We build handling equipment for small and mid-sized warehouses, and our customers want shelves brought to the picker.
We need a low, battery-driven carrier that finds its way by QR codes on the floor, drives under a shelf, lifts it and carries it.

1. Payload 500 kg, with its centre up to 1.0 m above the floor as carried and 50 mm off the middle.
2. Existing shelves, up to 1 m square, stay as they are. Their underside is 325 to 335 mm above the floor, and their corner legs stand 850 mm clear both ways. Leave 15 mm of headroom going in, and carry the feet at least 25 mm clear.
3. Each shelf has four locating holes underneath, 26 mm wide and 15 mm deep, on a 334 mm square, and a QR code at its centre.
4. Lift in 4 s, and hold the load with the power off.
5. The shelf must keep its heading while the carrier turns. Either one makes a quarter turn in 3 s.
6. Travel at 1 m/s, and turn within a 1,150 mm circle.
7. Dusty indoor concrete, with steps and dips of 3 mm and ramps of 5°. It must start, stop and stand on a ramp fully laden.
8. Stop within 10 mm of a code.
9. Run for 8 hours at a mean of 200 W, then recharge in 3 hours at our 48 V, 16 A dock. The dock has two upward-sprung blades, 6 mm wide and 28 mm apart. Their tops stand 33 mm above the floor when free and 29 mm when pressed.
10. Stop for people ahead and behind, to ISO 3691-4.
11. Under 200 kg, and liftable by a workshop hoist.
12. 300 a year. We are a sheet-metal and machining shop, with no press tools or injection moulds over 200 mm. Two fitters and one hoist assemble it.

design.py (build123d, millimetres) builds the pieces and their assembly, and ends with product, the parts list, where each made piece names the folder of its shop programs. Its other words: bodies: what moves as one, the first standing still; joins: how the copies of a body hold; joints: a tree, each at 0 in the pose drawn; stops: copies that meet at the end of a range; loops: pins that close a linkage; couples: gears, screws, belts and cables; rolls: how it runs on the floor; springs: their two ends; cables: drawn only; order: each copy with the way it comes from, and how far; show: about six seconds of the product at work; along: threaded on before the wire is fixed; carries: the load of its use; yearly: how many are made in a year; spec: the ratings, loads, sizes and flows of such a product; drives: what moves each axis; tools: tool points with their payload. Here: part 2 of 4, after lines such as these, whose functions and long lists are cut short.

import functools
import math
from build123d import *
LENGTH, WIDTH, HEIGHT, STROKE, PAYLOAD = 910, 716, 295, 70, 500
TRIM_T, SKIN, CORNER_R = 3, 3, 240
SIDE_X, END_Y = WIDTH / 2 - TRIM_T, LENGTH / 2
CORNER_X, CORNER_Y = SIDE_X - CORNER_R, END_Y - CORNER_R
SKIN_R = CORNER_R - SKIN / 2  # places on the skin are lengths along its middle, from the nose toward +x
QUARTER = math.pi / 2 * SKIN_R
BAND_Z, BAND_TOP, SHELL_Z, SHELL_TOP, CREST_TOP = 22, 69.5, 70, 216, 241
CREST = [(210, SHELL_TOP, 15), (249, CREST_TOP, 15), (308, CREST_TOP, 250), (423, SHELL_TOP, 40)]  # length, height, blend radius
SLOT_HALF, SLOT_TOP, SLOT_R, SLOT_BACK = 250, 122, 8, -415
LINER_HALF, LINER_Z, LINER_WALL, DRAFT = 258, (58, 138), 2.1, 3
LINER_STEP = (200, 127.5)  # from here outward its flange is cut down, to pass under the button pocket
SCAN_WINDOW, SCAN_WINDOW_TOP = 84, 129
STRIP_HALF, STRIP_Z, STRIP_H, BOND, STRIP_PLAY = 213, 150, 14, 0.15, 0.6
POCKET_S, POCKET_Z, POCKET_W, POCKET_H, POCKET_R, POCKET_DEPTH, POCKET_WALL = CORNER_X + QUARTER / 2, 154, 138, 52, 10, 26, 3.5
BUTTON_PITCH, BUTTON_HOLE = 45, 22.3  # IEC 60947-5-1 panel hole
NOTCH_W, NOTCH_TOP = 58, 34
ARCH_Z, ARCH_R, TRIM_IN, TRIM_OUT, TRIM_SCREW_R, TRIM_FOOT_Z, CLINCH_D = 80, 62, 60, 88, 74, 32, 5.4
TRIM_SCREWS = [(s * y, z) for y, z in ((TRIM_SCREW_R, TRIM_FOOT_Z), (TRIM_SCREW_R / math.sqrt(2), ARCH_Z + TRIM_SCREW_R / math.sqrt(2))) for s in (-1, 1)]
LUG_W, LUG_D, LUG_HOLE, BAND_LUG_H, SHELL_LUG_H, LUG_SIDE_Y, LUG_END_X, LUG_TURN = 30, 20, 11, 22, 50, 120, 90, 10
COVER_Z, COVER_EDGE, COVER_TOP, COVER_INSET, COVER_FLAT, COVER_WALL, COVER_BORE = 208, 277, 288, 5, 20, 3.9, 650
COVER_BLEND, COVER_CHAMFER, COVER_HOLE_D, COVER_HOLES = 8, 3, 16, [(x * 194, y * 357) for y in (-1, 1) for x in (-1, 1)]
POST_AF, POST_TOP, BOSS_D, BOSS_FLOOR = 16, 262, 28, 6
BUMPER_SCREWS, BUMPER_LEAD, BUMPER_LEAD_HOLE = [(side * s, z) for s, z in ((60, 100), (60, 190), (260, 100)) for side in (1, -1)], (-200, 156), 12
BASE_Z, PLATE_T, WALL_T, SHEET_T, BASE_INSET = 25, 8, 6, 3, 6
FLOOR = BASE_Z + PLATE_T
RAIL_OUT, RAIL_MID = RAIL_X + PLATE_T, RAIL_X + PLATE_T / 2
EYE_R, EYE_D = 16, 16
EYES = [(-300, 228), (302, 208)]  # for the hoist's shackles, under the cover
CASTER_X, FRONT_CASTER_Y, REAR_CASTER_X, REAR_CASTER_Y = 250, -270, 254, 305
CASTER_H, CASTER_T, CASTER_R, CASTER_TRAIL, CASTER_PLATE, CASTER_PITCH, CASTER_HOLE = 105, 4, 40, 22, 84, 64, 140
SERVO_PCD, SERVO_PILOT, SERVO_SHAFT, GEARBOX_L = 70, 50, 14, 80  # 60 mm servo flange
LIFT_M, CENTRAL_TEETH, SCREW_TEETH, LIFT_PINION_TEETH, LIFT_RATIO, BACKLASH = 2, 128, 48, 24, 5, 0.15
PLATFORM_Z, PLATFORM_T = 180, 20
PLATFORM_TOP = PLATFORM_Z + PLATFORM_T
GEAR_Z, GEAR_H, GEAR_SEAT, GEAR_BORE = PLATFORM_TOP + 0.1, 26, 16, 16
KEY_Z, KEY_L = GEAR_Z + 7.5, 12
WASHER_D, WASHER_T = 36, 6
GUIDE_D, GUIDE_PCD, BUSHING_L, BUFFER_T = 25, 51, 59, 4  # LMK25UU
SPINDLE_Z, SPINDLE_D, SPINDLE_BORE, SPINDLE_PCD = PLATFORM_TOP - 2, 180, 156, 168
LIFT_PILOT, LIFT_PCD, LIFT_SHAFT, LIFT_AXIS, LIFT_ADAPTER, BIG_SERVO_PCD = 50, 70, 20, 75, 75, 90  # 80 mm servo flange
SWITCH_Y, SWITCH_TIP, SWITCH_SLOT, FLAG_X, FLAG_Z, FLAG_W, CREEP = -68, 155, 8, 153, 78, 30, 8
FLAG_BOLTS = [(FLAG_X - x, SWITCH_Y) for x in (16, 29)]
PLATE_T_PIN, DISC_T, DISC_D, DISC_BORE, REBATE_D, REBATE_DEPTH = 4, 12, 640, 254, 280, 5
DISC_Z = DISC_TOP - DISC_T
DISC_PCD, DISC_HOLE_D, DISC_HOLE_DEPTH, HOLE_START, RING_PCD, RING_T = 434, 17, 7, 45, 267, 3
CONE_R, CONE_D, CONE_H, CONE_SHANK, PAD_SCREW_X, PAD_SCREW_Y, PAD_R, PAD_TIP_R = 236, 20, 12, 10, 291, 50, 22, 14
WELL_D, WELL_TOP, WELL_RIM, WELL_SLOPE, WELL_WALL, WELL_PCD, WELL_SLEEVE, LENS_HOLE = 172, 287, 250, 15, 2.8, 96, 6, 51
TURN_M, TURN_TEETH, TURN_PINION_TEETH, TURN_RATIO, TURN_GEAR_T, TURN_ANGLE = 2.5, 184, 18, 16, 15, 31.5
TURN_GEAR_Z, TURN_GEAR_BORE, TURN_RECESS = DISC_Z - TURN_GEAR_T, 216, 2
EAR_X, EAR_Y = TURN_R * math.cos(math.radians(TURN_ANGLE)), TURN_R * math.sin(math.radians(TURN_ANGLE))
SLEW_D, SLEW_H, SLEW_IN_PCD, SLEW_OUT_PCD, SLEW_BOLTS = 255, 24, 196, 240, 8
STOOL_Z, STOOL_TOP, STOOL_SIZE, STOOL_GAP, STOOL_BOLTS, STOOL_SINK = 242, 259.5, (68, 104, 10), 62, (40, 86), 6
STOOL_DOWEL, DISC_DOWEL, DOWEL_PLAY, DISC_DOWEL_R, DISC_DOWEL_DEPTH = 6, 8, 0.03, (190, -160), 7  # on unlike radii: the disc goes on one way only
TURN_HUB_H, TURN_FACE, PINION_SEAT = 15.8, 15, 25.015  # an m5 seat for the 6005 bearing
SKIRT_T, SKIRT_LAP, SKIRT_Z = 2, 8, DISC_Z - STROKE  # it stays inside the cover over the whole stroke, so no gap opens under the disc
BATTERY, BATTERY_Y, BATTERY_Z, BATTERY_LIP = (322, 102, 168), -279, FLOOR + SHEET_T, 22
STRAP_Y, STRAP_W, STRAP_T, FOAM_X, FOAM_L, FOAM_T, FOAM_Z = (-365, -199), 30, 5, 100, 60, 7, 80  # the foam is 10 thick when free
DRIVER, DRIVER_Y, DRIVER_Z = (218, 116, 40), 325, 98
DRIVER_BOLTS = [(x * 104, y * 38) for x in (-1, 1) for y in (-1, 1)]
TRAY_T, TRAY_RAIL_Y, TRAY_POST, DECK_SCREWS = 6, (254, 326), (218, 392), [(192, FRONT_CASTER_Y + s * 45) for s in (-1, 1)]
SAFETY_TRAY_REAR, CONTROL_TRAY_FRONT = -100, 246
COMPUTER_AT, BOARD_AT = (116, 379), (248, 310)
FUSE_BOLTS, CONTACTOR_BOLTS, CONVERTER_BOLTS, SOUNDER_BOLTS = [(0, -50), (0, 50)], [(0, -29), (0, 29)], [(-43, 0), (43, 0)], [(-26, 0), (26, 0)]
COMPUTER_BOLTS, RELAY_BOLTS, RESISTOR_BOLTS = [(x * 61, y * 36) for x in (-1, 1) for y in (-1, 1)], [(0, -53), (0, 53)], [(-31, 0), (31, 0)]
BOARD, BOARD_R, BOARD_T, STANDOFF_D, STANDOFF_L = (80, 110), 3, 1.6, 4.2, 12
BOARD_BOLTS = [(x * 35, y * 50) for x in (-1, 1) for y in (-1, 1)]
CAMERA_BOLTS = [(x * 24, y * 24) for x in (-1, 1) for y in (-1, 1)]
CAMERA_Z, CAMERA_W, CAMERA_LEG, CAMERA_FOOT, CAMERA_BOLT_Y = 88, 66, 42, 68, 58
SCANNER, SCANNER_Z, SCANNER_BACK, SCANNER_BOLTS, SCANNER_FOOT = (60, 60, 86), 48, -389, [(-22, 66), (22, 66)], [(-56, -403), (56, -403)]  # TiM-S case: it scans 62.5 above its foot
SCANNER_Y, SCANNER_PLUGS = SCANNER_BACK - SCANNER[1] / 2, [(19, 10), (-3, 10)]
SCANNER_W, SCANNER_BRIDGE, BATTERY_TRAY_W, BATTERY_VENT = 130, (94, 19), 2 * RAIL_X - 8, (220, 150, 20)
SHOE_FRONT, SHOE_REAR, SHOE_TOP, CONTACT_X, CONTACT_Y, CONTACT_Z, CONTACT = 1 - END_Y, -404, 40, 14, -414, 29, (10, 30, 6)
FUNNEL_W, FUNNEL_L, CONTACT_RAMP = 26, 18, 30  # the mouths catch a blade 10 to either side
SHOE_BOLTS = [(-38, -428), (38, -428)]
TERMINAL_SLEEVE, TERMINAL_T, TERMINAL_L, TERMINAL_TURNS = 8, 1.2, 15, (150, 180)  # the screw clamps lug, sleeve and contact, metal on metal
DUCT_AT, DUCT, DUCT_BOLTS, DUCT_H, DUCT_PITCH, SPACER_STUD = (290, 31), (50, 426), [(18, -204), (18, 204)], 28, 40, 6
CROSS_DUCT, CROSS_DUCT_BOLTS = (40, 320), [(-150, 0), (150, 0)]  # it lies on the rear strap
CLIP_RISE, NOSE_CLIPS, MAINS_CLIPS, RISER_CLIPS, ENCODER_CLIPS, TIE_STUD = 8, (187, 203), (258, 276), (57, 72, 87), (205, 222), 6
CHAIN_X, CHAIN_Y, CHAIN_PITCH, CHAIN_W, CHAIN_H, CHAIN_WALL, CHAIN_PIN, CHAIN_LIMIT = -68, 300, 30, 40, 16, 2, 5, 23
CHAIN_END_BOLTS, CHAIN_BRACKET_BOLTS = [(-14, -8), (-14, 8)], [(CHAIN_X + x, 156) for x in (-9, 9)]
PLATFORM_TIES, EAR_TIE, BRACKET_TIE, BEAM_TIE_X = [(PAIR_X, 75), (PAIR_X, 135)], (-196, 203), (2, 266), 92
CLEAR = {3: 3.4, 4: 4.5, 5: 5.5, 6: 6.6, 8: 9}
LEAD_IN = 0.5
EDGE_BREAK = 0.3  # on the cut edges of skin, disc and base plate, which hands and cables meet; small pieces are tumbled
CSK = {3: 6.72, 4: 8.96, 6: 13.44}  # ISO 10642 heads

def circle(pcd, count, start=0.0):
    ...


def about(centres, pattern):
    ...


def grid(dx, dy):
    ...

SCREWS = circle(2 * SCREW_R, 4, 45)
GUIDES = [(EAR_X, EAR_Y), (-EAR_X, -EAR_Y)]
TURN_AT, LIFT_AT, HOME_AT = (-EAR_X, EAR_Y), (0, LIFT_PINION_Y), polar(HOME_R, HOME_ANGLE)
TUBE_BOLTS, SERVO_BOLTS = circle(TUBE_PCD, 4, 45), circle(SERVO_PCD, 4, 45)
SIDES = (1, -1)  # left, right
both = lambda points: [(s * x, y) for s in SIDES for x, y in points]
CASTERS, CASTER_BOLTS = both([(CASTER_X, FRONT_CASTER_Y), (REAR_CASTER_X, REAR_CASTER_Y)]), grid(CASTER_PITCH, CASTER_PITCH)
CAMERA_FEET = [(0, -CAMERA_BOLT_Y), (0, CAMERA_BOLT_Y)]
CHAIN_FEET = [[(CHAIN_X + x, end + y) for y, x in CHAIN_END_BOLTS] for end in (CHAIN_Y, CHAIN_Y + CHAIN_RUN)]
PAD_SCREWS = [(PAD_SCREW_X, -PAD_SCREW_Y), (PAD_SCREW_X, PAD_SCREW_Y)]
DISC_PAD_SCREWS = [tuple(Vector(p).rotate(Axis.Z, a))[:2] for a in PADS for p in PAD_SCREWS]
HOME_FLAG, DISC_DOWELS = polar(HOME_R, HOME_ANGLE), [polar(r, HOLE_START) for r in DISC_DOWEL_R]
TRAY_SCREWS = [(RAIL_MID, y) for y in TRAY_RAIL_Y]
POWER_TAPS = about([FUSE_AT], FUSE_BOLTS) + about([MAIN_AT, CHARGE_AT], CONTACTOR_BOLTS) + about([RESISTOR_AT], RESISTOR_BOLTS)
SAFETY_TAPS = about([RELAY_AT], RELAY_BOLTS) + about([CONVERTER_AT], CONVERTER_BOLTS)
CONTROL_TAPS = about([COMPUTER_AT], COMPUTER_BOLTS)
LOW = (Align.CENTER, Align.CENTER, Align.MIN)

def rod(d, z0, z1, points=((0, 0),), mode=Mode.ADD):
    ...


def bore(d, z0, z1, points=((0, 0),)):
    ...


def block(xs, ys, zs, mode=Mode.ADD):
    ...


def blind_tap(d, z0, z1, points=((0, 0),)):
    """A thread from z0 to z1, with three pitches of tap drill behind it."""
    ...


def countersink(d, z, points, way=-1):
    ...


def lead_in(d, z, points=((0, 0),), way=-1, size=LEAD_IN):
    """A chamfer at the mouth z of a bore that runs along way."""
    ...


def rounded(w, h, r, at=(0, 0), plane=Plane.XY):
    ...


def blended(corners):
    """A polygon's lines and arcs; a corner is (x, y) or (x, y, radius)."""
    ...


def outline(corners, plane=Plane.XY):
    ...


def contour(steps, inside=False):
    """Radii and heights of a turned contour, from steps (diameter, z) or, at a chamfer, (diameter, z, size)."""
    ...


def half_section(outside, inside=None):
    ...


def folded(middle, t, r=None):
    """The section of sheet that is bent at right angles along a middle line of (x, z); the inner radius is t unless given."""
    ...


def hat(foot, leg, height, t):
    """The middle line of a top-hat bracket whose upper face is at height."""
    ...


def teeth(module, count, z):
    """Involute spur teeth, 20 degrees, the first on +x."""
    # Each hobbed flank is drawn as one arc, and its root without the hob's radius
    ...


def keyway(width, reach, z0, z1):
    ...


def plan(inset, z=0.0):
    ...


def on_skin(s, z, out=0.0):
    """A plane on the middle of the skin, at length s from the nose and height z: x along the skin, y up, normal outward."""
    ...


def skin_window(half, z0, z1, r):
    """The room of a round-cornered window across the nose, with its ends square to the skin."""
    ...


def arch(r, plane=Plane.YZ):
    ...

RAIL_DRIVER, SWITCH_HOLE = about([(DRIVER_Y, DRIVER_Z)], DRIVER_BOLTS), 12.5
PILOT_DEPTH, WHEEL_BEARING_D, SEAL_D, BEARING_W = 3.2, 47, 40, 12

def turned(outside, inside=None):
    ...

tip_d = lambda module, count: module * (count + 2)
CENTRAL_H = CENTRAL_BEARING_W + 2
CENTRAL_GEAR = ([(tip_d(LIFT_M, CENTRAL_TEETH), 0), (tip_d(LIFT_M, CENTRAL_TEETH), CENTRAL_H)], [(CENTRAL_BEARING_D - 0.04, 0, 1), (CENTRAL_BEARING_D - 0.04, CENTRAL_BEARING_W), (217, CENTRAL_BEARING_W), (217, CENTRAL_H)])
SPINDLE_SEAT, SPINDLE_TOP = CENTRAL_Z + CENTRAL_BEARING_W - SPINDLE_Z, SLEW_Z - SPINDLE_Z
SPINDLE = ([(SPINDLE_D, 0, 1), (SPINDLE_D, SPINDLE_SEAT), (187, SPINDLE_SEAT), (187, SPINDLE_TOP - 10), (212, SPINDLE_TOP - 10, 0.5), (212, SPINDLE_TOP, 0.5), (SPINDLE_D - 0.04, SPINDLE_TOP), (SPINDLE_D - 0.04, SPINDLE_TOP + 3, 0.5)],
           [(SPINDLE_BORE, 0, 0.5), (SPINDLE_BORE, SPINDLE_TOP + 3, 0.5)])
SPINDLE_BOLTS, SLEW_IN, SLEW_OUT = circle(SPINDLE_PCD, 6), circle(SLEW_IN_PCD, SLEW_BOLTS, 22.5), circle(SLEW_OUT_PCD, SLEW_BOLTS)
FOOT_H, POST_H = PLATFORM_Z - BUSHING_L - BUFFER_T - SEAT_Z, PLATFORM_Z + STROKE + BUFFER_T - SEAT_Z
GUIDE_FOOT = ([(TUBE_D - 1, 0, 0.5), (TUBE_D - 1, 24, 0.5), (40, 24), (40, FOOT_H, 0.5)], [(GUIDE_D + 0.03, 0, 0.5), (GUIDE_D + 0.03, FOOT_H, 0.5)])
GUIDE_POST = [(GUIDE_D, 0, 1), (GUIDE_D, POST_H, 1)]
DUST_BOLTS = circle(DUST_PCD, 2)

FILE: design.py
def make_central_gear():
    with BuildPart() as p:
        extrude(teeth(LIFT_M, CENTRAL_TEETH, 0), CENTRAL_H, dir=(0, 0, 1))
        revolve(outline([(0, 0), *contour(CENTRAL_GEAR[1], True), (0, CENTRAL_H)], Plane.XZ), Axis.Z, mode=Mode.SUBTRACT)
    return p.part


def make_spindle():
    with BuildPart() as p:
        revolve(half_section(*SPINDLE), Axis.Z)
        blind_tap(6, 0, 14, SPINDLE_BOLTS)
        bore(6, SPINDLE_TOP - 10, SPINDLE_TOP, SLEW_IN)
    return p.part


def make_spindle_ring():
    with BuildPart() as p:
        rod(193, 0, 2.5)
        bore(SPINDLE_D + 0.6, 0, 2.5)
    return p.part


def make_guide_foot():
    with BuildPart() as p:
        revolve(half_section(*GUIDE_FOOT), Axis.Z)
        blind_tap(6, 0, 16, TUBE_BOLTS)
    return p.part


def make_guide_post():
    with BuildPart() as p:
        revolve(half_section(GUIDE_POST), Axis.Z)
        blind_tap(6, 0, 16)
        blind_tap(6, POST_H, POST_H - 16)
    return p.part


PLATFORM_SHAPE = [(-250, -167, 20), (162, -167, 30), (162, -25, 20), (232, 8, 20), (250, 60, 20), (250, 167, 20), (62, 167, 12), (44, 198, 12), (-44, 198, 12), (-62, 167, 12), (-160, 167, 12), (-178, EAR_TIE[1], 8), (-250, EAR_TIE[1], 8),
                  (-250, EAR_Y + 34, 4), (-EAR_X + 34, EAR_Y + 34, 6), (-EAR_X + 34, EAR_Y - 34, 6), (-250, EAR_Y - 34, 4), (-250, 61, 8), (-165, 61, 15), (-165, -50, 20), (-250, -95, 20)]
LIFT_BOLTS, GUIDE_BOLTS, STOOL_FEET, WELL_BOLTS = about([LIFT_AT], circle(LIFT_PCD, 4, 45)), circle(GUIDE_PCD, 4, 45), about([TURN_AT], grid(*STOOL_BOLTS)), circle(WELL_PCD, 4)
STOOL_DOWELS = [(0, s * STOOL_BOLTS[1] / 2) for s in SIDES]
SCREW_BEARING_D, SCREW_SEAT = 42, 41.97  # 6004 in an N7 seat
SCREW_RELIEF, SCREW_HOLE, GUIDE_HOLE, LIFT_SINK, CAMERA_SINK = 34, 22, WASHER_D + 2, 6.5, 6.5
PLATFORM_M4 = WELL_BOLTS + about(SCREWS, DUST_BOLTS) + CHAIN_BRACKET_BOLTS + PLATFORM_TIES


def make_platform():
    with BuildPart() as p:
        extrude(outline(PLATFORM_SHAPE), PLATFORM_T)
        bore(SPINDLE_D, SPINDLE_Z - PLATFORM_Z, PLATFORM_T)
        bore(SCREW_SEAT, PLATFORM_T - BEARING_W, PLATFORM_T, SCREWS)
        bore(SCREW_RELIEF, PLATFORM_T - BEARING_W - 1, PLATFORM_T, SCREWS)
        bore(11, PLATFORM_T - LIFT_SINK, PLATFORM_T, LIFT_BOLTS)
        bore(8, PLATFORM_T - CAMERA_SINK, PLATFORM_T, CAMERA_BOLTS)
        lead_in(SPINDLE_D, PLATFORM_T)
        lead_in(SCREW_SEAT, PLATFORM_T, SCREWS)
        for d, points in ((SCREW_HOLE, SCREWS), (LENS_HOLE, [(0, 0)]), (LIFT_PILOT, [LIFT_AT]), (GUIDE_HOLE, GUIDES), (SWITCH_HOLE, [HOME_AT]), (CLEAR[6], SPINDLE_BOLTS + LIFT_BOLTS + STOOL_FEET),
                          (CLEAR[4], CAMERA_BOLTS), (STOOL_DOWEL, about([TURN_AT], STOOL_DOWELS)), (5, about(GUIDES, GUIDE_BOLTS) + FLAG_BOLTS), (4, PLATFORM_M4)):
            bore(d, 0, PLATFORM_T, points)
        with Locations(Plane((*EAR_TIE, PLATFORM_T / 2), x_dir=(1, 0, 0), z_dir=(0, 1, 0))):
            blind_tap(4, 0, -8)
    return p.part


FLAG_LINE = [(SHEET_T / 2, FLAG_Z - PLATFORM_Z), (SHEET_T / 2, -SHEET_T / 2), (37, -SHEET_T / 2)]


def make_limit_flag():
    with BuildPart() as p:
        extrude(folded(FLAG_LINE, SHEET_T), FLAG_W / 2, both=True)
        bore(CLEAR[5], -SHEET_T, 0, [(FLAG_X - x, 0) for x, _ in FLAG_BOLTS])
    return p.part


# ================================================================ turntable
DISC_BOLTS, RING_BOLTS, CONES = circle(DISC_PCD, 6, HOLE_START), circle(RING_PCD, 6, HOLE_START), circle(2 * CONE_R, 4)
TURN_PINION_Z, TURN_PINION_H, TURN_TIP = STOOL_Z + PILOT_DEPTH, TURN_HUB_H + TURN_FACE, tip_d(TURN_M, TURN_PINION_TEETH)
TURN_PINION = ([(PINION_SEAT, 0, 0.5), (PINION_SEAT, BEARING_W), (31, BEARING_W), (31, TURN_HUB_H), (TURN_TIP, TURN_HUB_H), (TURN_TIP, TURN_PINION_H)], [(SERVO_SHAFT, 0, 0.5), (SERVO_SHAFT, TURN_PINION_H, 0.5)])
STOOL_H, STOOL_ROOF, STOOL_LIP_D, STOOL_SINK_D = STOOL_TOP - PLATFORM_TOP, STOOL_Z - PLATFORM_TOP, 41, 9.5
SKIRT_SEAT_D, SKIRT_H = DISC_D - 2 * SKIRT_T - 0.2, DISC_Z + SKIRT_LAP - SKIRT_Z
DISC = ([(SKIRT_SEAT_D, 0, LEAD_IN), (SKIRT_SEAT_D, SKIRT_LAP), (DISC_D, SKIRT_LAP, EDGE_BREAK), (DISC_D, DISC_T, EDGE_BREAK)],
        [(DISC_BORE, 0, EDGE_BREAK), (DISC_BORE, DISC_T - REBATE_DEPTH, EDGE_BREAK), (REBATE_D, DISC_T - REBATE_DEPTH), (REBATE_D, DISC_T, EDGE_BREAK)])
CONE_PIN = [(CONE_SHANK + 0.03, -14, 0.8), (CONE_SHANK + 0.03, 0), (CONE_D, 0), (CONE_D, 3), (4, CONE_H)]


def spoke_windows():
    with BuildSketch(mode=Mode.PRIVATE) as s:
        Circle(200)
        Circle(142, mode=Mode.SUBTRACT)
        with PolarLocations(0, 3, HOLE_START, 180):
            Rectangle(500, 36, mode=Mode.SUBTRACT)
        fillet(s.vertices(), 14)
    return s.sketch


def make_turntable_gear():
    with BuildPart() as p:
        extrude(teeth(TURN_M, TURN_TEETH, 0), TURN_GEAR_T, dir=(0, 0, 1))
        extrude(spoke_windows(), TURN_GEAR_T, dir=(0, 0, 1), mode=Mode.SUBTRACT)
        bore(TURN_GEAR_BORE, 0, TURN_GEAR_T)
        bore(SLEW_D + 0.05, 0, TURN_RECESS)
        lead_in(SLEW_D + 0.05, 0, way=1)
        bore(6, 0, TURN_GEAR_T, SLEW_OUT)
        bore(8, 0, TURN_GEAR_T, DISC_BOLTS + [HOME_FLAG])
        bore(DISC_DOWEL, 0, TURN_GEAR_T, DISC_DOWELS)
    return p.part


def make_turn_pinion():  # its hub runs in a bearing of its own, which takes the tooth force off the gearbox
    with BuildPart() as p:
        extrude(teeth(TURN_M, TURN_PINION_TEETH, TURN_HUB_H), TURN_FACE, dir=(0, 0, 1))
        revolve(half_section(TURN_PINION[0][:4]), Axis.Z)
        revolve(outline([(0, 0), *contour(TURN_PINION[1], True), (0, TURN_PINION_H)], Plane.XZ), Axis.Z, mode=Mode.SUBTRACT)
        keyway(5, 9.3, 0, TURN_PINION_H)
    return p.part


def make_motor_stool():  # two dowels fix the pinion's centre distance
    with BuildPart() as p:
        extrude(rounded(*STOOL_SIZE), STOOL_H)
        block((-STOOL_SIZE[0], STOOL_SIZE[0]), (-STOOL_GAP / 2, STOOL_GAP / 2), (0, STOOL_ROOF), Mode.SUBTRACT)
        for d, depth in ((SERVO_PILOT, PILOT_DEPTH), (WHEEL_BEARING_D, PILOT_DEPTH + BEARING_W), (STOOL_LIP_D, STOOL_H)):
            bore(d, STOOL_ROOF, STOOL_ROOF + depth)
        lead_in(SERVO_PILOT, STOOL_ROOF, way=1)
        lead_in(WHEEL_BEARING_D, STOOL_ROOF + PILOT_DEPTH, way=1)
        bore(CLEAR[5], STOOL_ROOF, STOOL_H, SERVO_BOLTS)
        bore(STOOL_SINK_D, STOOL_H - STOOL_SINK, STOOL_H, SERVO_BOLTS)
        blind_tap(6, 0, 13, grid(*STOOL_BOLTS))
        bore(STOOL_DOWEL + DOWEL_PLAY, 0, 12, STOOL_DOWELS)
        bore(STOOL_DOWEL - 0.2, 0, 13, STOOL_DOWELS)
    return p.part


def dowel_slot():
    with BuildSketch(mode=Mode.PRIVATE) as s:
        with Locations(DISC_DOWELS[1]):
            SlotCenterToCenter(2, DISC_DOWEL + DOWEL_PLAY, rotation=HOLE_START)
    return s.sketch


def make_turntable_disc():
    with BuildPart() as p:
        revolve(half_section(*DISC), Axis.Z)
        bore(DISC_HOLE_D, DISC_T - DISC_HOLE_DEPTH, DISC_T, DISC_BOLTS)
        lead_in(DISC_HOLE_D, DISC_T, DISC_BOLTS, size=EDGE_BREAK)
        for d, points in ((CLEAR[8], DISC_BOLTS), (CONE_SHANK, CONES), (4, DISC_PAD_SCREWS), (3, RING_BOLTS)):
            bore(d, 0, DISC_T, points)
        bore(DISC_DOWEL + DOWEL_PLAY, 0, DISC_DOWEL_DEPTH, DISC_DOWELS[:1])
        extrude(dowel_slot(), DISC_DOWEL_DEPTH, mode=Mode.SUBTRACT)
    return p.part


def make_disc_skirt():
    return turned([(DISC_D, 0), (DISC_D, SKIRT_H)], [(DISC_D - 2 * SKIRT_T, 0), (DISC_D - 2 * SKIRT_T, SKIRT_H)])


def make_centre_ring():
    with BuildPart() as p:
        rod(REBATE_D - 0.6, 0, RING_T)
        bore(DISC_BORE, 0, RING_T)
        bore(CLEAR[3], 0, RING_T, RING_BOLTS)
        countersink(3, RING_T, RING_BOLTS)
    return p.part


PAD_HOLES = [(x - CONE_R, y) for x, y in PAD_SCREWS]


def make_pin_plate():
    with BuildPart() as p:
        x, y = PAD_HOLES[1]
        slant = math.degrees(math.atan2(y, x) + math.asin((PAD_R - PAD_TIP_R) / math.hypot(x, y)))
        tip = -PAD_TIP_R / math.sin(math.radians(slant))
        corner = (x + PAD_R - tip) * math.tan(math.radians(slant))
        extrude(outline([(tip, 0, PAD_TIP_R), (x + PAD_R, -corner, PAD_R), (x + PAD_R, corner, PAD_R)]), PLATE_T_PIN)
        bore(CONE_SHANK + 0.5, 0, PLATE_T_PIN)
        bore(CLEAR[4], 0, PLATE_T_PIN, PAD_HOLES)
        countersink(4, PLATE_T_PIN, PAD_HOLES)
    return p.part


def make_cone_pin():
    return turned(CONE_PIN)


SLEEVE_L = 3  # the sleeves take the screws' preload, and leave the liner free to grow
WELL_Z = SPINDLE_Z + SLEEVE_L - WELL_WALL
WELL_H = WELL_TOP - WELL_Z


def well_form(wall=0.0, reach=WELL_RIM / 2):
    """The well's hollow and what lies above its rim, grown by wall."""
    slope = math.radians(WELL_SLOPE)
    radius = lambda z: WELL_D / 2 - (WELL_H - z) * math.tan(slope) + wall / math.cos(slope)
    floor, rim = WELL_WALL - wall, WELL_H - wall
    return outline([(0, floor), (radius(floor), floor, 4 + wall), (radius(rim), rim), (reach, rim), (reach, WELL_H + 10), (0, WELL_H + 10)], Plane.XZ)


def make_well_liner():
    with BuildPart() as p:
        revolve(well_form(WELL_WALL), Axis.Z)
        revolve(well_form(reach=WELL_RIM), Axis.Z, mode=Mode.SUBTRACT)
        bore(LENS_HOLE + 3, 0, WELL_WALL)
        bore(WELL_SLEEVE + 0.3, 0, WELL_WALL, WELL_BOLTS)
    return p.part


# ================================================================ skin
def crest_line():
    """The shell's upper edge across one corner, as lines and arcs in the flat."""
    return blended([(CORNER_X - 10, SHELL_TOP), *CREST, (CORNER_X + QUARTER + 10, SHELL_TOP), (CORNER_X + QUARTER + 10, 0), (CORNER_X - 10, 0)])[:-3]


def crest_face(edge):
    """One line or arc of the crest, wrapped round the corner: a face square to the skin."""
    flat = [edge @ (k / 8) for k in range(9)]
    inner, outer = [[on_skin(q.X, q.Y, out).origin for q in flat] for out in (-SKIN, SKIN)]
    if abs(flat[0].Y - flat[-1].Y) < 0.001:
        return Face(Wire.make_polygon(inner + outer[::-1]))
    return Face.make_surface_from_curves(Edge.make_spline(inner), Edge.make_spline(outer))


def skin_ring(z0, z1):
    extrude(plan(0, z0), z1 - z0)
    extrude(plan(SKIN, z0), z1 - z0, mode=Mode.SUBTRACT)


def break_skin(skin):
    """Chamfers the cut edges of the skin, outside and inside: all but those that cross the sheet, or lie where a flat meets a corner."""
    seam = lambda p: abs(abs(p.X) - CORNER_X) < 0.01 or abs(abs(p.Y) - CORNER_Y) < 0.01
    chamfer([e for e in skin.edges() if e.length > SKIN + 0.1 and not seam(e @ 0.5)], EDGE_BREAK)


def arch_cut():
    extrude(arch(ARCH_R), WIDTH, both=True, mode=Mode.SUBTRACT)
    with Locations(Plane.YZ):
        bore(CLINCH_D, -WIDTH, WIDTH, TRIM_SCREWS)  # self-clinching nuts


def pocket_room(inset, depth):
    """The button recess, in the plane of the skin's outer face: its ends are square to the skin."""
    turn = (POCKET_W / 2) / SKIN_R
    half = lambda z: (CORNER_R + z) * math.tan(turn) - inset / math.cos(turn)
    return Solid.make_loft([rounded(2 * half(z), POCKET_H - 2 * inset, POCKET_R - inset, plane=Plane.XY.offset(z)).face().outer_wire() for z in (-depth, 2 + inset)], ruled=True)


POCKETS = [Rot(0, 0, turn) * on_skin(POCKET_S, POCKET_Z, SKIN / 2).location for turn in (0, 180)]  # the second, at the rear right corner
TAIL = Rot(0, 0, 180)  # rear band and bumper are drawn at the nose, and fitted at the tail


def make_shell():  # rolled sheet, so its wall has no draft; the weld at the tail is dressed flush
    with BuildPart(mode=Mode.PRIVATE) as corner:
        skin_ring(SHELL_Z, CREST_TOP + 5)
        block((CORNER_X, WIDTH), (-CORNER_Y, -LENGTH), (0, HEIGHT), Mode.INTERSECT)
        extrude([crest_face(edge) for edge in crest_line()], 50, dir=(0, 0, 1), mode=Mode.SUBTRACT)
    with BuildPart() as p:
        add(corner.part)
        mirror(about=Plane.YZ)
        mirror(about=Plane.XZ)
        for s in (-1, 1):
            block((-CORNER_X, CORNER_X), (s * END_Y, s * (END_Y - SKIN)), (SHELL_Z, SHELL_TOP))
            block((s * SIDE_X, s * (SIDE_X - SKIN)), (-CORNER_Y, CORNER_Y), (SHELL_Z, SHELL_TOP))
        add(skin_window(SLOT_HALF, BAND_Z, SLOT_TOP, SLOT_R), mode=Mode.SUBTRACT)
        break_skin(p)
        arch_cut()
        add(skin_window(STRIP_HALF, STRIP_Z - STRIP_H / 2, STRIP_Z + STRIP_H / 2, STRIP_H / 2), mode=Mode.SUBTRACT)
        for place in POCKETS:
            add(place * pocket_room(0, POCKET_DEPTH), mode=Mode.SUBTRACT)
        for d, points in ((CLEAR[4], BUMPER_SCREWS), (BUMPER_LEAD_HOLE, [BUMPER_LEAD])):
            with Locations(*[TAIL * on_skin(s, z).location for s, z in points]):
                bore(d, -SKIN, SKIN)
    return p.part


def band(notched):
    with BuildPart() as p:
        skin_ring(BAND_Z, BAND_TOP)
        if notched:
            block((-NOTCH_W / 2, NOTCH_W / 2), (0, -LENGTH), (0, NOTCH_TOP), Mode.SUBTRACT)
        break_skin(p)
        block((-WIDTH, WIDTH), (0, LENGTH), (0, HEIGHT), Mode.SUBTRACT)
        arch_cut()
    return p.part


def make_rear_band():
    return band(False)


def make_front_band():
    return band(True)


def make_light_diffuser():
    with BuildPart() as p:
        skin_ring(STRIP_Z - STRIP_H, STRIP_Z + STRIP_H)
        add(skin_window(STRIP_HALF - STRIP_PLAY, STRIP_Z - STRIP_H / 2 + BOND, STRIP_Z + STRIP_H / 2 - BOND, STRIP_H / 2 - BOND), mode=Mode.INTERSECT)
    return p.part


def slot_form(wall=0.0, margin=0.0):
    """The slot's hollow and what lies in front of the liner's flange, grown by wall."""
    slope, mouth, front = math.radians(DRAFT), SKIN - END_Y, -END_Y - 15
    rise = lambda y: (y - mouth) * math.tan(slope) - wall / math.cos(slope)
    back = SLOT_BACK + wall
    with BuildPart(mode=Mode.PRIVATE) as p:
        block((-LINER_HALF - margin, LINER_HALF + margin), (front, -CORNER_Y), (LINER_Z[0] - margin, LINER_Z[1] + margin))
        extrude(plan(SKIN + wall), HEIGHT, mode=Mode.SUBTRACT)
        extrude(outline([(front, BAND_TOP + rise(front)), (back, BAND_TOP + rise(back), 3 + wall), (back, SLOT_TOP - rise(back), 3 + wall), (front, SLOT_TOP - rise(front))], Plane.YZ), LINER_HALF + margin, both=True)
    return p.part


def liner_step(side):
    x, z = LINER_STEP
    return outline([(side * x, z, 5), (side * (LINER_HALF + 20), z, 5), (side * (LINER_HALF + 20), z + 25, 5), (side * x, z + 25, 5)], Plane.XZ)


def make_slot_liner():  # the scanner's head stands up through its roof
    with BuildPart() as p:
        add(slot_form(LINER_WALL))
        add(slot_form(margin=5), mode=Mode.SUBTRACT)
        for cut in (rounded(SCAN_WINDOW, 2 * SCAN_WINDOW_TOP, 5, plane=Plane.XZ), *map(liner_step, SIDES)):
            extrude(cut, LENGTH, both=True, mode=Mode.SUBTRACT)
    return p.part


BUTTONS = [(-BUTTON_PITCH, 0), (BUTTON_PITCH, 0), (0, 0)]


def make_button_pocket():
    with BuildPart() as p:
        add(pocket_room(BOND, POCKET_DEPTH + POCKET_WALL))
        add(pocket_room(POCKET_WALL, POCKET_DEPTH), mode=Mode.SUBTRACT)
        with Locations((0, 0, -CORNER_R)):
            Cylinder(CORNER_R, 2 * POCKET_H, rotation=(90, 0, 0), mode=Mode.INTERSECT)
        bore(BUTTON_HOLE, -POCKET_DEPTH - POCKET_WALL, -POCKET_DEPTH, BUTTONS)
    return p.part


def make_arch_trim():  # y is the height above the floor
    with BuildPart() as p:
        extrude(arch(TRIM_OUT, Plane.XY), TRIM_T)
        extrude(arch(TRIM_IN, Plane.XY), TRIM_T, mode=Mode.SUBTRACT)
        block((-TRIM_OUT, TRIM_OUT), (0, BAND_Z), (0, TRIM_T), Mode.SUBTRACT)
        bore(CLEAR[4], 0, TRIM_T, TRIM_SCREWS)
    return p.part


def lug(height):
    with BuildPart() as p:
        block((LUG_HOLE - LUG_D, LUG_HOLE), (-LUG_W / 2, LUG_W / 2), (0, height))
        bore(CLEAR[6], 0, height)
    return p.part


def make_band_lug():
    return lug(BAND_LUG_H)


def make_shell_lug():
    return lug(SHELL_LUG_H)

def cover_form(wall=0.0, bottom=COVER_Z):
    """The cover's outer body, less wall: a drafted skirt, a chamfer and a flat top."""
    lean = math.radians(DRAFT)
    edge = CORNER_R - COVER_INSET - (COVER_EDGE - COVER_Z) * math.tan(lean)
    slope = math.atan2(COVER_TOP - COVER_EDGE, edge - (CORNER_R - COVER_FLAT))
    skirt = lambda z: edge + (COVER_EDGE - z) * math.tan(lean) - wall / math.cos(lean)
    knee = COVER_EDGE - wall * math.sin((lean + math.pi / 2 - slope) / 2) / math.cos((math.pi / 2 - slope - lean) / 2)
    section = [(0, bottom), (skirt(bottom), bottom), (skirt(knee), knee, COVER_BLEND - wall), (CORNER_R - COVER_FLAT - wall * math.tan(slope / 2), COVER_TOP - wall, COVER_BLEND - wall), (0, COVER_TOP - wall)]
    with BuildPart(mode=Mode.PRIVATE) as p:
        revolve(outline(section, Plane.XZ.offset(-CORNER_Y).shift_origin((CORNER_X, CORNER_Y, 0))), Axis((CORNER_X, CORNER_Y, 0), (0, 0, 1)), 90)
        extrude(Pos(CORNER_X, 0) * outline(section, Plane.XZ), CORNER_Y, dir=(0, 1, 0))
        extrude(Pos(0, CORNER_Y) * outline(section, Plane.YZ), CORNER_X, dir=(1, 0, 0))
        block((0, CORNER_X), (0, CORNER_Y), (bottom, COVER_TOP - wall))
        mirror(about=Plane.YZ)
        mirror(about=Plane.XZ)
    return p.part


def make_cover():
    with BuildPart() as p:
        add(cover_form())
        add(cover_form(COVER_WALL, COVER_Z - 5), mode=Mode.SUBTRACT)
        bore(COVER_BORE, COVER_EDGE, COVER_TOP)
        with Locations((0, 0, COVER_TOP - COVER_CHAMFER)):
            Cone(COVER_BORE / 2, COVER_BORE / 2 + COVER_CHAMFER, COVER_CHAMFER, align=LOW, mode=Mode.SUBTRACT)
        bore(COVER_HOLE_D, COVER_EDGE, COVER_TOP, COVER_HOLES)
    return p.part


BOSS_H, COVER_POST_H = COVER_TOP - COVER_WALL - POST_TOP, POST_TOP - FLOOR
COVER_BOSS = ([(BOSS_D, 0), (BOSS_D, BOSS_H)], [(CLEAR[6], 0), (CLEAR[6], BOSS_FLOOR), (COVER_HOLE_D, BOSS_FLOOR), (COVER_HOLE_D, BOSS_H)])


def make_cover_boss():
    return turned(*COVER_BOSS)


def make_cover_post():
    with BuildPart() as p:
        with BuildSketch():
            RegularPolygon(POST_AF / 2, 6, major_radius=False)
        extrude(amount=COVER_POST_H)
        blind_tap(6, 0, 14)
        blind_tap(6, COVER_POST_H, COVER_POST_H - 14)
    return p.part


# ================================================================ brackets, trays and the board
CAMERA_LINE = hat(CAMERA_FOOT, CAMERA_LEG, CAMERA_Z - FLOOR, SHEET_T)
SCANNER_LINE = [(-22, SHEET_T / 2), (SHEET_T / 2, SHEET_T / 2), (SHEET_T / 2, SLOT_TOP + 3 - FLOOR)]
TRAY_LIP = BATTERY[1] + 0.5 + SHEET_T / 2
BATTERY_TRAY_LINE = [(-TRAY_LIP, BATTERY_LIP), (-TRAY_LIP, SHEET_T / 2), (TRAY_LIP, SHEET_T / 2), (TRAY_LIP, BATTERY_LIP)]
CONTACTS = [(s * CONTACT_X, CONTACT_Y) for s in (1, -1)]
CONTACT_FRONT, RAMP_L = SHOE_FRONT + FUNNEL_L, CONTACT[2] / math.tan(math.radians(CONTACT_RAMP))


def make_camera_bracket():
    with BuildPart() as p:
        extrude(folded(CAMERA_LINE, SHEET_T), CAMERA_W / 2, both=True)
        bore(LENS_HOLE, 0, CAMERA_Z)
        bore(CLEAR[4], 0, CAMERA_Z, CAMERA_BOLTS)
        bore(CLEAR[5], 0, SHEET_T, [(y, x) for x, y in CAMERA_FEET])
    return p.part


def make_scanner_bracket():  # x runs toward the tail; its upright is the black ground behind the scanner
    with BuildPart() as p:
        extrude(folded(SCANNER_LINE, SHEET_T), SCANNER_W / 2, both=True)
        block((-30, 10), (-SCANNER_BRIDGE[0] / 2, SCANNER_BRIDGE[0] / 2), (0, SCANNER_BRIDGE[1]), Mode.SUBTRACT)
        bore(CLEAR[5], 0, SHEET_T, [(y - SCANNER_BACK, x) for x, y in SCANNER_FOOT])
        with Locations(Plane.YZ):
            bore(CLEAR[4], 0, SHEET_T, [(x, z - FLOOR) for x, z in SCANNER_BOLTS])
    return p.part


def make_battery_tray():
    with BuildPart() as p:
        extrude(folded(BATTERY_TRAY_LINE, SHEET_T), BATTERY_TRAY_W / 2, both=True)
        extrude(Rot(0, 0, 90) * rounded(*BATTERY_VENT), SHEET_T, mode=Mode.SUBTRACT)
    return p.part


STRAP_BOLTS = both([(RAIL_MID, 0)])


def make_battery_strap():
    with BuildPart() as p:
        extrude(rounded(2 * RAIL_OUT + 8, STRAP_W, 4), STRAP_T)
        bore(CLEAR[4], 0, STRAP_T, STRAP_BOLTS)
        bore(4, 0, STRAP_T, CROSS_DUCT_BOLTS)
    return p.part


def make_chain_bracket():  # holds the cable chain's moving end behind the platform
    left, right, front, rear = CHAIN_X - CHAIN_W / 2, CHAIN_X + CHAIN_W / 2, CHAIN_BRACKET_BOLTS[0][1] - 9, CHAIN_FEET[1][0][1] + 8
    x, y = BRACKET_TIE[0] + 10, BRACKET_TIE[1] - 10
    with BuildPart() as p:
        extrude(outline([(left, front, 8), (right, front, 8), (right, y, 8), (x, y, 4), (x, rear, 4), (left, rear, 4)]), SHEET_T)
        for d, points in ((CLEAR[4], CHAIN_BRACKET_BOLTS), (4, [BRACKET_TIE]), (3, CHAIN_FEET[1])):
            bore(d, 0, SHEET_T, points)
    return p.part


DECK_TRAY = [(RAIL_OUT + 3, -345, 6), (300, -345, 10), (314, -328, 10), (314, -196, 8)]
CONTROL_TRAY = [(48, CONTROL_TRAY_FRONT, 2), (294, CONTROL_TRAY_FRONT, 6), (294, 362, 16), (236, 412, 16), (186, 427, 16), (48, 427, 6)]


def make_power_tray():
    with BuildPart() as p:
        extrude(outline([(-x, y, r) for x, y, r in DECK_TRAY + [(RAIL_OUT + 3, DECK_TRAY[-1][1], 6)]]), TRAY_T)
        bore(CLEAR[5], 0, TRAY_T, [(-x, y) for x, y in DECK_SCREWS])
        bore(CLEAR[8], 0, TRAY_T, about([(-CASTER_X, FRONT_CASTER_Y)], CASTER_BOLTS))  # room for the caster screws' tips
        bore(4, 0, TRAY_T, POWER_TAPS)
    return p.part


def make_safety_tray():
    with BuildPart() as p:
        extrude(outline(DECK_TRAY[:-1] + [(314, -184, 3), (279, -184, 8), (279, SAFETY_TRAY_REAR, 6), (RAIL_OUT + 3, SAFETY_TRAY_REAR, 6)]), TRAY_T)
        bore(CLEAR[5], 0, TRAY_T, DECK_SCREWS)
        bore(CLEAR[8], 0, TRAY_T, about([(CASTER_X, FRONT_CASTER_Y)], CASTER_BOLTS))  # room for the caster screws' tips
        bore(4, 0, TRAY_T, SAFETY_TAPS)
    return p.part


def make_control_tray():  # a rail's eye and a cover post pass through it
    with BuildPart() as p:
        extrude(outline(CONTROL_TRAY), TRAY_T)
        extrude(rounded(PLATE_T + 4, 2 * EYE_R + 4, 2, (RAIL_MID, EYES[1][0])), TRAY_T, mode=Mode.SUBTRACT)
        for d, points in ((POST_AF + 6, COVER_HOLES[-1:]), (CLEAR[4], TRAY_SCREWS), (CLEAR[5], [TRAY_POST]), (4, CONTROL_TAPS), (STANDOFF_D, about([BOARD_AT], BOARD_BOLTS))):
            bore(d, 0, TRAY_T, points)
    return p.part


def make_charging_shoe():  # the dock's two sprung blades are funnelled into its channels
    half, front = CONTACT[0] / 2 + 0.3, BASE_INSET + 1 - END_Y
    channel = [(FUNNEL_W / 2, SHOE_FRONT), (half, CONTACT_FRONT), (half, CONTACT_FRONT + CONTACT[1] + 0.5)]
    with BuildPart() as p:
        block((0.5 - NOTCH_W / 2, NOTCH_W / 2 - 0.5), (SHOE_FRONT, SHOE_REAR), (BAND_Z + 0.5, FLOOR))
        extrude(rounded(90, SHOE_REAR - front, 4, (0, (SHOE_REAR + front) / 2), Plane.XY.offset(FLOOR)), SHOE_TOP - FLOOR)
        for x, _ in CONTACTS:
            extrude(outline([(x + s * dx, y) for s in SIDES for dx, y in channel[::s]], Plane.XY.offset(BAND_Z)), CONTACT_Z + CONTACT[2] - BAND_Z, mode=Mode.SUBTRACT)
        bore(CLEAR[5], FLOOR, SHOE_TOP, SHOE_BOLTS)
        bore(TERMINAL_SLEEVE + 0.4, FLOOR, SHOE_TOP, CONTACTS)
    return p.part


def make_charging_contact():  # about its terminal screw, with a ramp for the blade
    front, (width, length, high) = CONTACT_FRONT - CONTACT_Y, CONTACT
    with BuildPart() as p:
        extrude(outline([(front + RAMP_L, 0), (front + length, 0), (front + length, high), (front, high)], Plane.YZ), width / 2, both=True)
        bore(5, 0, high)
    return p.part


def make_io_board():
    with BuildPart() as p:
        extrude(rounded(*BOARD, BOARD_R), BOARD_T)
        bore(3.2, 0, BOARD_T, BOARD_BOLTS)
    return p.part


# ================================================================ bought parts, to their catalogue sizes
def socket(af, top, depth):
    with BuildSketch(Plane.XY.offset(top), mode=Mode.PRIVATE) as s:
        RegularPolygon(af / 2, 6, major_radius=False)
    extrude(s.sketch, -depth, mode=Mode.SUBTRACT)


@functools.cache
def cap_screw(d, length):  # ISO 4762
    head, af = {3: (5.5, 2.5), 4: (7, 3), 5: (8.5, 4), 6: (10, 5), 8: (13, 6)}[d]
    with BuildPart() as p:
        revolve(half_section([(d, -length, 0.5), (d, 0), (head, 0), (head, d, 0.3)]), Axis.Z)
        socket(af, d, 0.55 * d)
    return p.part


@functools.cache
def button_screw(d, length):  # ISO 7380
    head, high, af = {4: (7.6, 2.2, 2.5), 6: (10.5, 3.3, 4), 8: (14, 4.4, 5)}[d]
    with BuildPart() as p:
        revolve(outline([(0, -length), (d / 2, -length), (d / 2, 0), (head / 2, 0), (head / 2, 0.6 * high, 0.5 * high), (0.22 * head, high), (0, high)], Plane.XZ), Axis.Z)
        socket(af, high, 0.6 * high)
    return p.part


@functools.cache
def sunk_screw(d, length):  # ISO 10642
    with BuildPart() as p:
        revolve(half_section([(d, -length, 0.3), (d, (d - CSK[d]) / 2), (CSK[d], 0)]), Axis.Z)
        socket({3: 2, 4: 2.5, 6: 4}[d], 0, 0.44 * d)
    return p.part


@functools.cache
def ring(inner, outer, high):
    return turned([(outer, 0), (outer, high)], [(inner, 0), (inner, high)])


@functools.cache
def hex_nut(d, af, high):
    with BuildPart() as p:
        with BuildSketch():
            RegularPolygon(af / 2, 6, major_radius=False)
        extrude(amount=high)
        bore(d, 0, high)
    return p.part


@functools.cache
def hex_spacer(high):
    with BuildPart() as p:
        with BuildSketch():
            RegularPolygon(5, 6, major_radius=False)
        extrude(amount=high)
        rod(5, -SPACER_STUD, 0)
        bore(5, high - 12, high)
    return p.part


@functools.cache
def dowel(d, length):  # ISO 2338
    return turned([(d, 0, d / 10), (d, length, d / 10)])


@functools.cache
def clinch_nut():
    return turned([(CLINCH_D, -0.9), (CLINCH_D, 0), (7.9, 0), (7.9, 2)], [(4, -0.9), (4, 2)])


@functools.cache
def grease_nipple():  # DIN 71412 A
    with BuildPart() as p:
        with BuildSketch():
            RegularPolygon(3.5, 6, major_radius=False)
        extrude(amount=3)
        revolve(half_section([(6, -5.5, 0.5), (6, 4), (4.8, 5.5), (6.5, 7.5), (4, 10.5)]), Axis.Z)
    return p.part


@functools.cache
def open_clip(inner, outer, high, gap):
    with BuildPart() as p:
        add(ring(inner, outer, high))
        block((0, outer), (-gap / 2, gap / 2), (0, high), Mode.SUBTRACT)
    return p.part


@functools.cache
def parallel_key():  # DIN 6885 A
    with BuildPart() as p:
        with BuildSketch(Plane.YZ):
            SlotOverall(KEY_L, 5, rotation=90)
        extrude(amount=5)
    return p.part


@functools.cache
def caster_plate():  # on the floor, about the swivel axis
    with BuildPart() as p:
        extrude(rounded(CASTER_PLATE, CASTER_PLATE, 9, plane=Plane.XY.offset(CASTER_H - CASTER_T)), CASTER_T)
        rod(40, CASTER_H - 15, CASTER_H - CASTER_T)
        bore(CLEAR[8], CASTER_H - CASTER_T, CASTER_H, CASTER_BOLTS)
    return p.part


@functools.cache
def caster_fork():
    with BuildPart() as p:
        rod(62, CASTER_H - 22, CASTER_H - CASTER_T - 0.2)
        extrude(outline([(-22, CASTER_H - 22), (CASTER_TRAIL - 14, CASTER_R - 16, 10), (CASTER_TRAIL + 16, CASTER_R - 16, 12), (28, CASTER_H - 22)], Plane.YZ), 6, both=True)
        bore(40.1, CASTER_H - 15, CASTER_H)
        with Locations(Plane.YZ):
            bore(12.1, -6, 6, [(CASTER_TRAIL, CASTER_R)])
    return p.part


@functools.cache
def caster_wheels():
    d = 2 * CASTER_R
    return turned([(d, -24, 2), (d, -6.2, 2), (12, -6.2), (12, 6.2), (d, 6.2, 2), (d, 24, 2)])


KEYS = {14: 5, 19: 6}  # DIN 6885


def servo_sizes(flange):
    """Bolt circle, pilot, shaft, shaft length, body length, rotor diameter, screw."""
    return (SERVO_PCD, SERVO_PILOT, SERVO_SHAFT, 30, 130, 33, 5) if flange == 60 else (BIG_SERVO_PCD, 70, 19, 35, 160, 45, 6)


@functools.cache
def servo_case(flange):
    """Stator, brake and encoder cover behind the flange, with a keyed hybrid socket on +x. The 60 mm motor has a socket for its safety encoder on -x."""
    pcd, pilot, shaft, _, length, rotor, screw = servo_sizes(flange)
    with BuildPart() as p:
        extrude(rounded(flange, flange, 5), -(length - 24))
        extrude(rounded(flange - 4, flange - 4, 12, plane=Plane.XY.offset(24 - length)), -24)
        bore(screw + 7, -8, -length, circle(pcd, 4, 45))
        for x, y in circle(pcd, 4, 45):
            block((x, 2 * x), (y - math.copysign(3, y), 2 * y), (-8, -length), Mode.SUBTRACT)
        rod(pilot, 0, 3)
        for s in SIDES if flange == 60 else (1,):
            block((s * (flange / 2 - 3), s * (flange / 2 + 12)), (-9, 9), (9 - length, 27 - length))
        bore(CLEAR[screw], -8, 0, circle(pcd, 4, 45))
        bore(shaft + 0.1, 3, 10 - length)
        bore(rotor + 1, -17.8, -68.2)
    return p.part


@functools.cache
def servo_rotor(flange):
    _, _, shaft, out, length, rotor, _ = servo_sizes(flange)
    with BuildPart() as p:
        revolve(half_section([(shaft, 11 - length), (shaft, -68), (rotor, -68), (rotor, -18), (shaft, -18), (shaft, out, 0.5)]), Axis.Z)
        block((0, shaft / 2 + KEYS[shaft] / 2 - 0.5), (-KEYS[shaft] / 2, KEYS[shaft] / 2), (6, out - 2))
    return p.part


@functools.cache
def planetary_housing():
    with BuildPart() as p:
        extrude(rounded(60, 60, 5), -10)
        rod(58, -10, 22 - GEARBOX_L)
        extrude(rounded(60, 60, 5, plane=Plane.XY.offset(-GEARBOX_L)), 22)
        rod(SERVO_PILOT, 0, 3)
        bore(5, -10, 0, SERVO_BOLTS)
        bore(5, -GEARBOX_L, 14 - GEARBOX_L, SERVO_BOLTS)
        bore(SERVO_PILOT, -GEARBOX_L, 4 - GEARBOX_L)
        bore(28.1, -GEARBOX_L, -44)
        bore(44, -44.2, -11.8)
        bore(17.1, -12, 3)
        bore(38, 2, 3)
    return p.part


@functools.cache
def planetary_output():
    with BuildPart() as p:
        revolve(half_section([(43, -44), (43, -12), (17, -12), (17, 3.2), (SERVO_SHAFT, 3.2), (SERVO_SHAFT, 32, 0.5)]), Axis.Z)
        block((4, 9), (-2.5, 2.5), (8, 30))  # DIN 6885 key
    return p.part


@functools.cache
def gearbox_input(flange):
    """The keyed input sleeve and sun gear, from the motor's flange."""
    _, _, shaft, out, *_ = servo_sizes(flange)
    with BuildPart() as p:
        rod(shaft + 14, 3.2, out + 5.7)
        bore(shaft, 3.2, out)
        keyway(KEYS[shaft], shaft / 2 + KEYS[shaft] / 2 - 0.2, 3.2, out)
    return p.part


LIFT_INPUT = Plane((LIFT_ADAPTER, 0, -LIFT_AXIS), x_dir=(0, 0, 1), z_dir=(-1, 0, 0)).location


def angle_housing():
    with BuildPart() as p:
        rod(80, 0, 40 - LIFT_AXIS)
        rod(LIFT_PILOT, 0, 3)
        extrude(rounded(80, 80, 5, plane=Plane.YZ.shift_origin((0, 0, -LIFT_AXIS)).offset(-40)), LIFT_ADAPTER + 40)
        bore(6, 0, -14, circle(LIFT_PCD, 4, 45))
        bore(25.1, 3, -30)
        bore(57, -17.8, -33.2)
        bore(69, -40, -100.2)
        bore(25.1, -30, -40)
        with Locations(LIFT_INPUT):
            bore(70, 0, 4)
            bore(33.1, 0, 44)
            bore(6, 0, 14, circle(BIG_SERVO_PCD, 4, 45))
    return p.part


LIFT_PINION_Z = PLATFORM_TOP + 2
LIFT_SHAFT_TOP = LIFT_PINION_Z + GEAR_H - 0.5 - PLATFORM_Z


def angle_output():
    seat = LIFT_PINION_Z - PLATFORM_Z
    with BuildPart() as p:
        revolve(half_section([(68, -100), (68, -41), (25, -41), (25, -33), (56, -33), (56, -18), (25, -18), (25, seat), (LIFT_SHAFT, seat), (LIFT_SHAFT, LIFT_SHAFT_TOP, 0.5)]), Axis.Z)
        block((6.5, 12.5), (-3, 3), (seat + 2, LIFT_SHAFT_TOP - 2))  # DIN 6885 key
        bore(6, LIFT_SHAFT_TOP, LIFT_SHAFT_TOP - 16)
    return p.part


@functools.cache
def linear_bushing():  # LMK25UU, its flange on top
    with BuildPart() as p:
        extrude(rounded(50, 50, 8), -8)
        rod(40, 0, -BUSHING_L)
        bore(GUIDE_D + 0.05, 0, -BUSHING_L)
        bore(CLEAR[5], 0, -8, GUIDE_BOLTS)
    return p.part


SLEW_SINK = 9


def slew_inner():
    with BuildPart() as p:
        revolve(half_section([(217, 0), (217, 9), (222, 13), (217, 17), (217, SLEW_H)], [(SPINDLE_D, 0, 0.5), (SPINDLE_D, SLEW_H, 0.5)]), Axis.Z)
        bore(CLEAR[6], 0, SLEW_H, SLEW_IN)
        bore(11, SLEW_H - SLEW_SINK, SLEW_H, SLEW_IN)
    return p.part


def slew_outer():
    with BuildPart() as p:
        revolve(half_section([(SLEW_D, 0, 0.5), (SLEW_D, SLEW_H, 0.5)], [(217.1, 0), (217.1, 6.95), (222.15, 11), (217.1, 15.05), (217.1, SLEW_H)]), Axis.Z)
        bore(CLEAR[6], 0, SLEW_H, SLEW_OUT)
        bore(11, 0, SLEW_SINK, SLEW_OUT)
    return p.part


@functools.cache
def code_reader():  # looks along +z; the ring light stands round the lens, the M12 socket on +x
    with BuildPart() as p:
        extrude(rounded(60, 60, 5), -40)
        rod(50, 0, 16)
        bore(40, 14, 16)
        rod(22, 14, 17)
        bore(4, 0, -9, CAMERA_BOLTS)
        with Locations(Plane.YZ):
            rod(14, 30, 42, [(0, -20)])
    return p.part


def laser_scanner():
    with BuildPart() as p:
        extrude(rounded(*SCANNER[:2], 3), 46)
        revolve(half_section([(56, 46), (56, 50), (48, SCANNER[2] - 6), (50, SCANNER[2] - 6), (50, SCANNER[2], 2)]), Axis.Z)
        with Locations(Plane.YZ):
            rod(12, SCANNER[0] / 2, SCANNER[0] / 2 + 11, SCANNER_PLUGS)  # M12
        with Locations(Plane.XZ):
            bore(4, SCANNER_Y - SCANNER_BACK, SCANNER_Y - SCANNER_BACK + 9, [(x, z - SCANNER_Z) for x, z in SCANNER_BOLTS])
    return p.part


@functools.cache
def proximity_switch():  # senses along +z from z = 0
    return turned([(10, -92), (10, -80), (12, -80), (12, 0, 0.5)])


@functools.cache
def battery():
    with BuildPart() as p:
        Box(*BATTERY, align=LOW)
        fillet(p.edges().filter_by(Axis.X), 5)
        for s in SIDES:
            block((s * 128, s * 158), (-18, 6), (BATTERY[2], BATTERY[2] + 20))  # sockets: plus and minus on the right, CAN and the power switch on the left
        block((-60, 60), (-14, 2), (BATTERY[2], BATTERY[2] + 32))  # handle
        block((-50, 50), (-14, 2), (BATTERY[2], BATTERY[2] + 24), Mode.SUBTRACT)
    return p.part


def flanged_box(size, flange, bolts):
    """A cased unit on a 3 mm mounting flange."""
    with BuildPart() as p:
        extrude(rounded(*flange, 3), 3)
        extrude(rounded(*size[:2], 3), size[2])
        bore(CLEAR[4], 0, 3, bolts)
    return p.part


@functools.cache
def servo_driver():
    with BuildPart() as p:
        add(flanged_box((DRIVER[0] - 20, *DRIVER[1:]), DRIVER[:2], DRIVER_BOLTS))
        for x in (-70, 0, 80):
            block((x - 16, x + 16), (-48, 48), (DRIVER[2], DRIVER[2] + 8))  # sockets
    return p.part


FUSE_WAYS = {"dock": -32, "battery": -16, "converter": 0, "service": 16, "drives": 32}


def fuse_block():
    with BuildPart() as p:
        add(flanged_box((46, 88, 26), (46, 110), FUSE_BOLTS))
        for name, y in FUSE_WAYS.items():
            rod(10, 26, 32, [(-15, y), (15, y)])  # a plus stud, and one on the return bar
            if name != "battery":
                block((-6, 6), (y - 6, y + 6), (26, 36))  # fuse
    return p.part


@functools.cache
def contactor():
    with BuildPart() as p:
        extrude(rounded(24, 68, 8), 3)
        rod(44, 0, 46)
        rod(10, 46, 52, [(0, -12), (0, 12)])
        bore(CLEAR[4], 0, 3, CONTACTOR_BOLTS)
    return p.part


def converter():
    with BuildPart() as p:
        add(flanged_box((74, 74, 32), (96, 74), CONVERTER_BOLTS))
        for x in range(-20, 21, 10):
            block((x - 3, x + 3), (-16, 16), (24, 32), Mode.SUBTRACT)  # fins
    return p.part


def sounder():
    with BuildPart() as p:
        extrude(rounded(62, 14, 6), 3)
        rod(40, 0, 26)
        bore(8, 20, 26)
        bore(CLEAR[4], 0, 3, SOUNDER_BOLTS)
    return p.part


ANTENNAS, COMPUTER, RELAY, RESISTOR = [(-30, 32), (30, 32)], (110, 90, 44), (114, 96, 45), (50, 16, 16)
COMPUTER_H = COMPUTER[2]


def computer():
    with BuildPart() as p:
        add(flanged_box(COMPUTER, (132, COMPUTER[1]), COMPUTER_BOLTS))
        for x in range(-36, 37, 12):
            block((x - 3, x + 3), (-36, 20), (COMPUTER_H - 8, COMPUTER_H), Mode.SUBTRACT)  # fins
        rod(6, COMPUTER_H, COMPUTER_H + 6, ANTENNAS)
    return p.part


@functools.cache
def antenna():
    with BuildPart() as p:
        revolve(half_section([(10, 0), (10, 14), (8, 16), (7, 50, 2)]), Axis.Z)
        bore(6, 0, 7)
    return p.part


def wiring_duct(width, length, bolts, d):
    with BuildPart() as p:
        Box(width, length, DUCT_H, align=LOW)
        block((2 - width / 2, width / 2 - 2), (-length, length), (2, DUCT_H), Mode.SUBTRACT)
        with GridLocations(0, DUCT_PITCH, 1, round(length / DUCT_PITCH)):
            block((-width, width), (-5, 5), (8, DUCT_H), Mode.SUBTRACT)
        bore(CLEAR[d], 0, 2, bolts)
    return p.part


@functools.cache
def ring_terminal():
    with BuildPart() as p:
        rod(11, 0, TERMINAL_T)
        block((0, 8), (-2.5, 2.5), (0, TERMINAL_T))
        with Locations(Plane.YZ):
            rod(5.6, 7, TERMINAL_L, [(0, 2.8)])
        bore(5.3, 0, TERMINAL_T)
    return p.part


@functools.cache
def edge_clip(plate):  # on a plate's edge at z = 0, with a cable tie across it
    with BuildPart() as p:
        block((-7, 7), (-plate / 2 - 2.5, plate / 2 + 2.5), (-9, 3.5))
        block((-7, 7), (-plate / 2, plate / 2), (-9, 0), Mode.SUBTRACT)
        with Locations(Plane.XZ):
            rod(10.4, -2.4, 2.4, [(0, CLIP_RISE)])
            bore(8, -2.4, 2.4, [(0, CLIP_RISE)])
    return p.part


@functools.cache
def tie_mount():  # on a face at z = 0, with a cable tie round a cable along y
    with BuildPart() as p:
        rod(4, -TIE_STUD, 0)
        rod(9, 0, 2.5)
        with Locations(Plane.XZ):
            rod(12.8, -2.4, 2.4, [(0, CLIP_RISE)])
            bore(10.4, -2.4, 2.4, [(0, CLIP_RISE)])
    return p.part


def chain_plates(outer, pins):
    """The side plates of a link along +x; the chain curls toward +y. The stops between the links are left out"""
    for s in SIDES:
        z = s * (CHAIN_W / 2 - CHAIN_WALL + 0.1) if outer else s * (CHAIN_W / 2 - 2 * CHAIN_WALL), s * (CHAIN_W / 2 - CHAIN_WALL * (not outer))
        block(pins if len(pins) > 1 else (0, -20), (-CHAIN_H / 2, CHAIN_H / 2), z)
        rod(CHAIN_H, *z, [(x, 0) for x in pins])
        rod(CHAIN_PIN + 0.1 * outer, z[0], s * CHAIN_W / 2, [(x, 0) for x in pins], Mode.SUBTRACT if outer else Mode.ADD)
    return -z[1], z[1]


@functools.cache
def chain_link(outer):
    with BuildPart() as p:
        sides = chain_plates(outer, (0, CHAIN_PITCH))
        for s in SIDES:
            block((CHAIN_PITCH / 2 - 5, CHAIN_PITCH / 2 + 5), (s * (CHAIN_H / 2 - CHAIN_WALL), s * CHAIN_H / 2), sides)
    return p.part
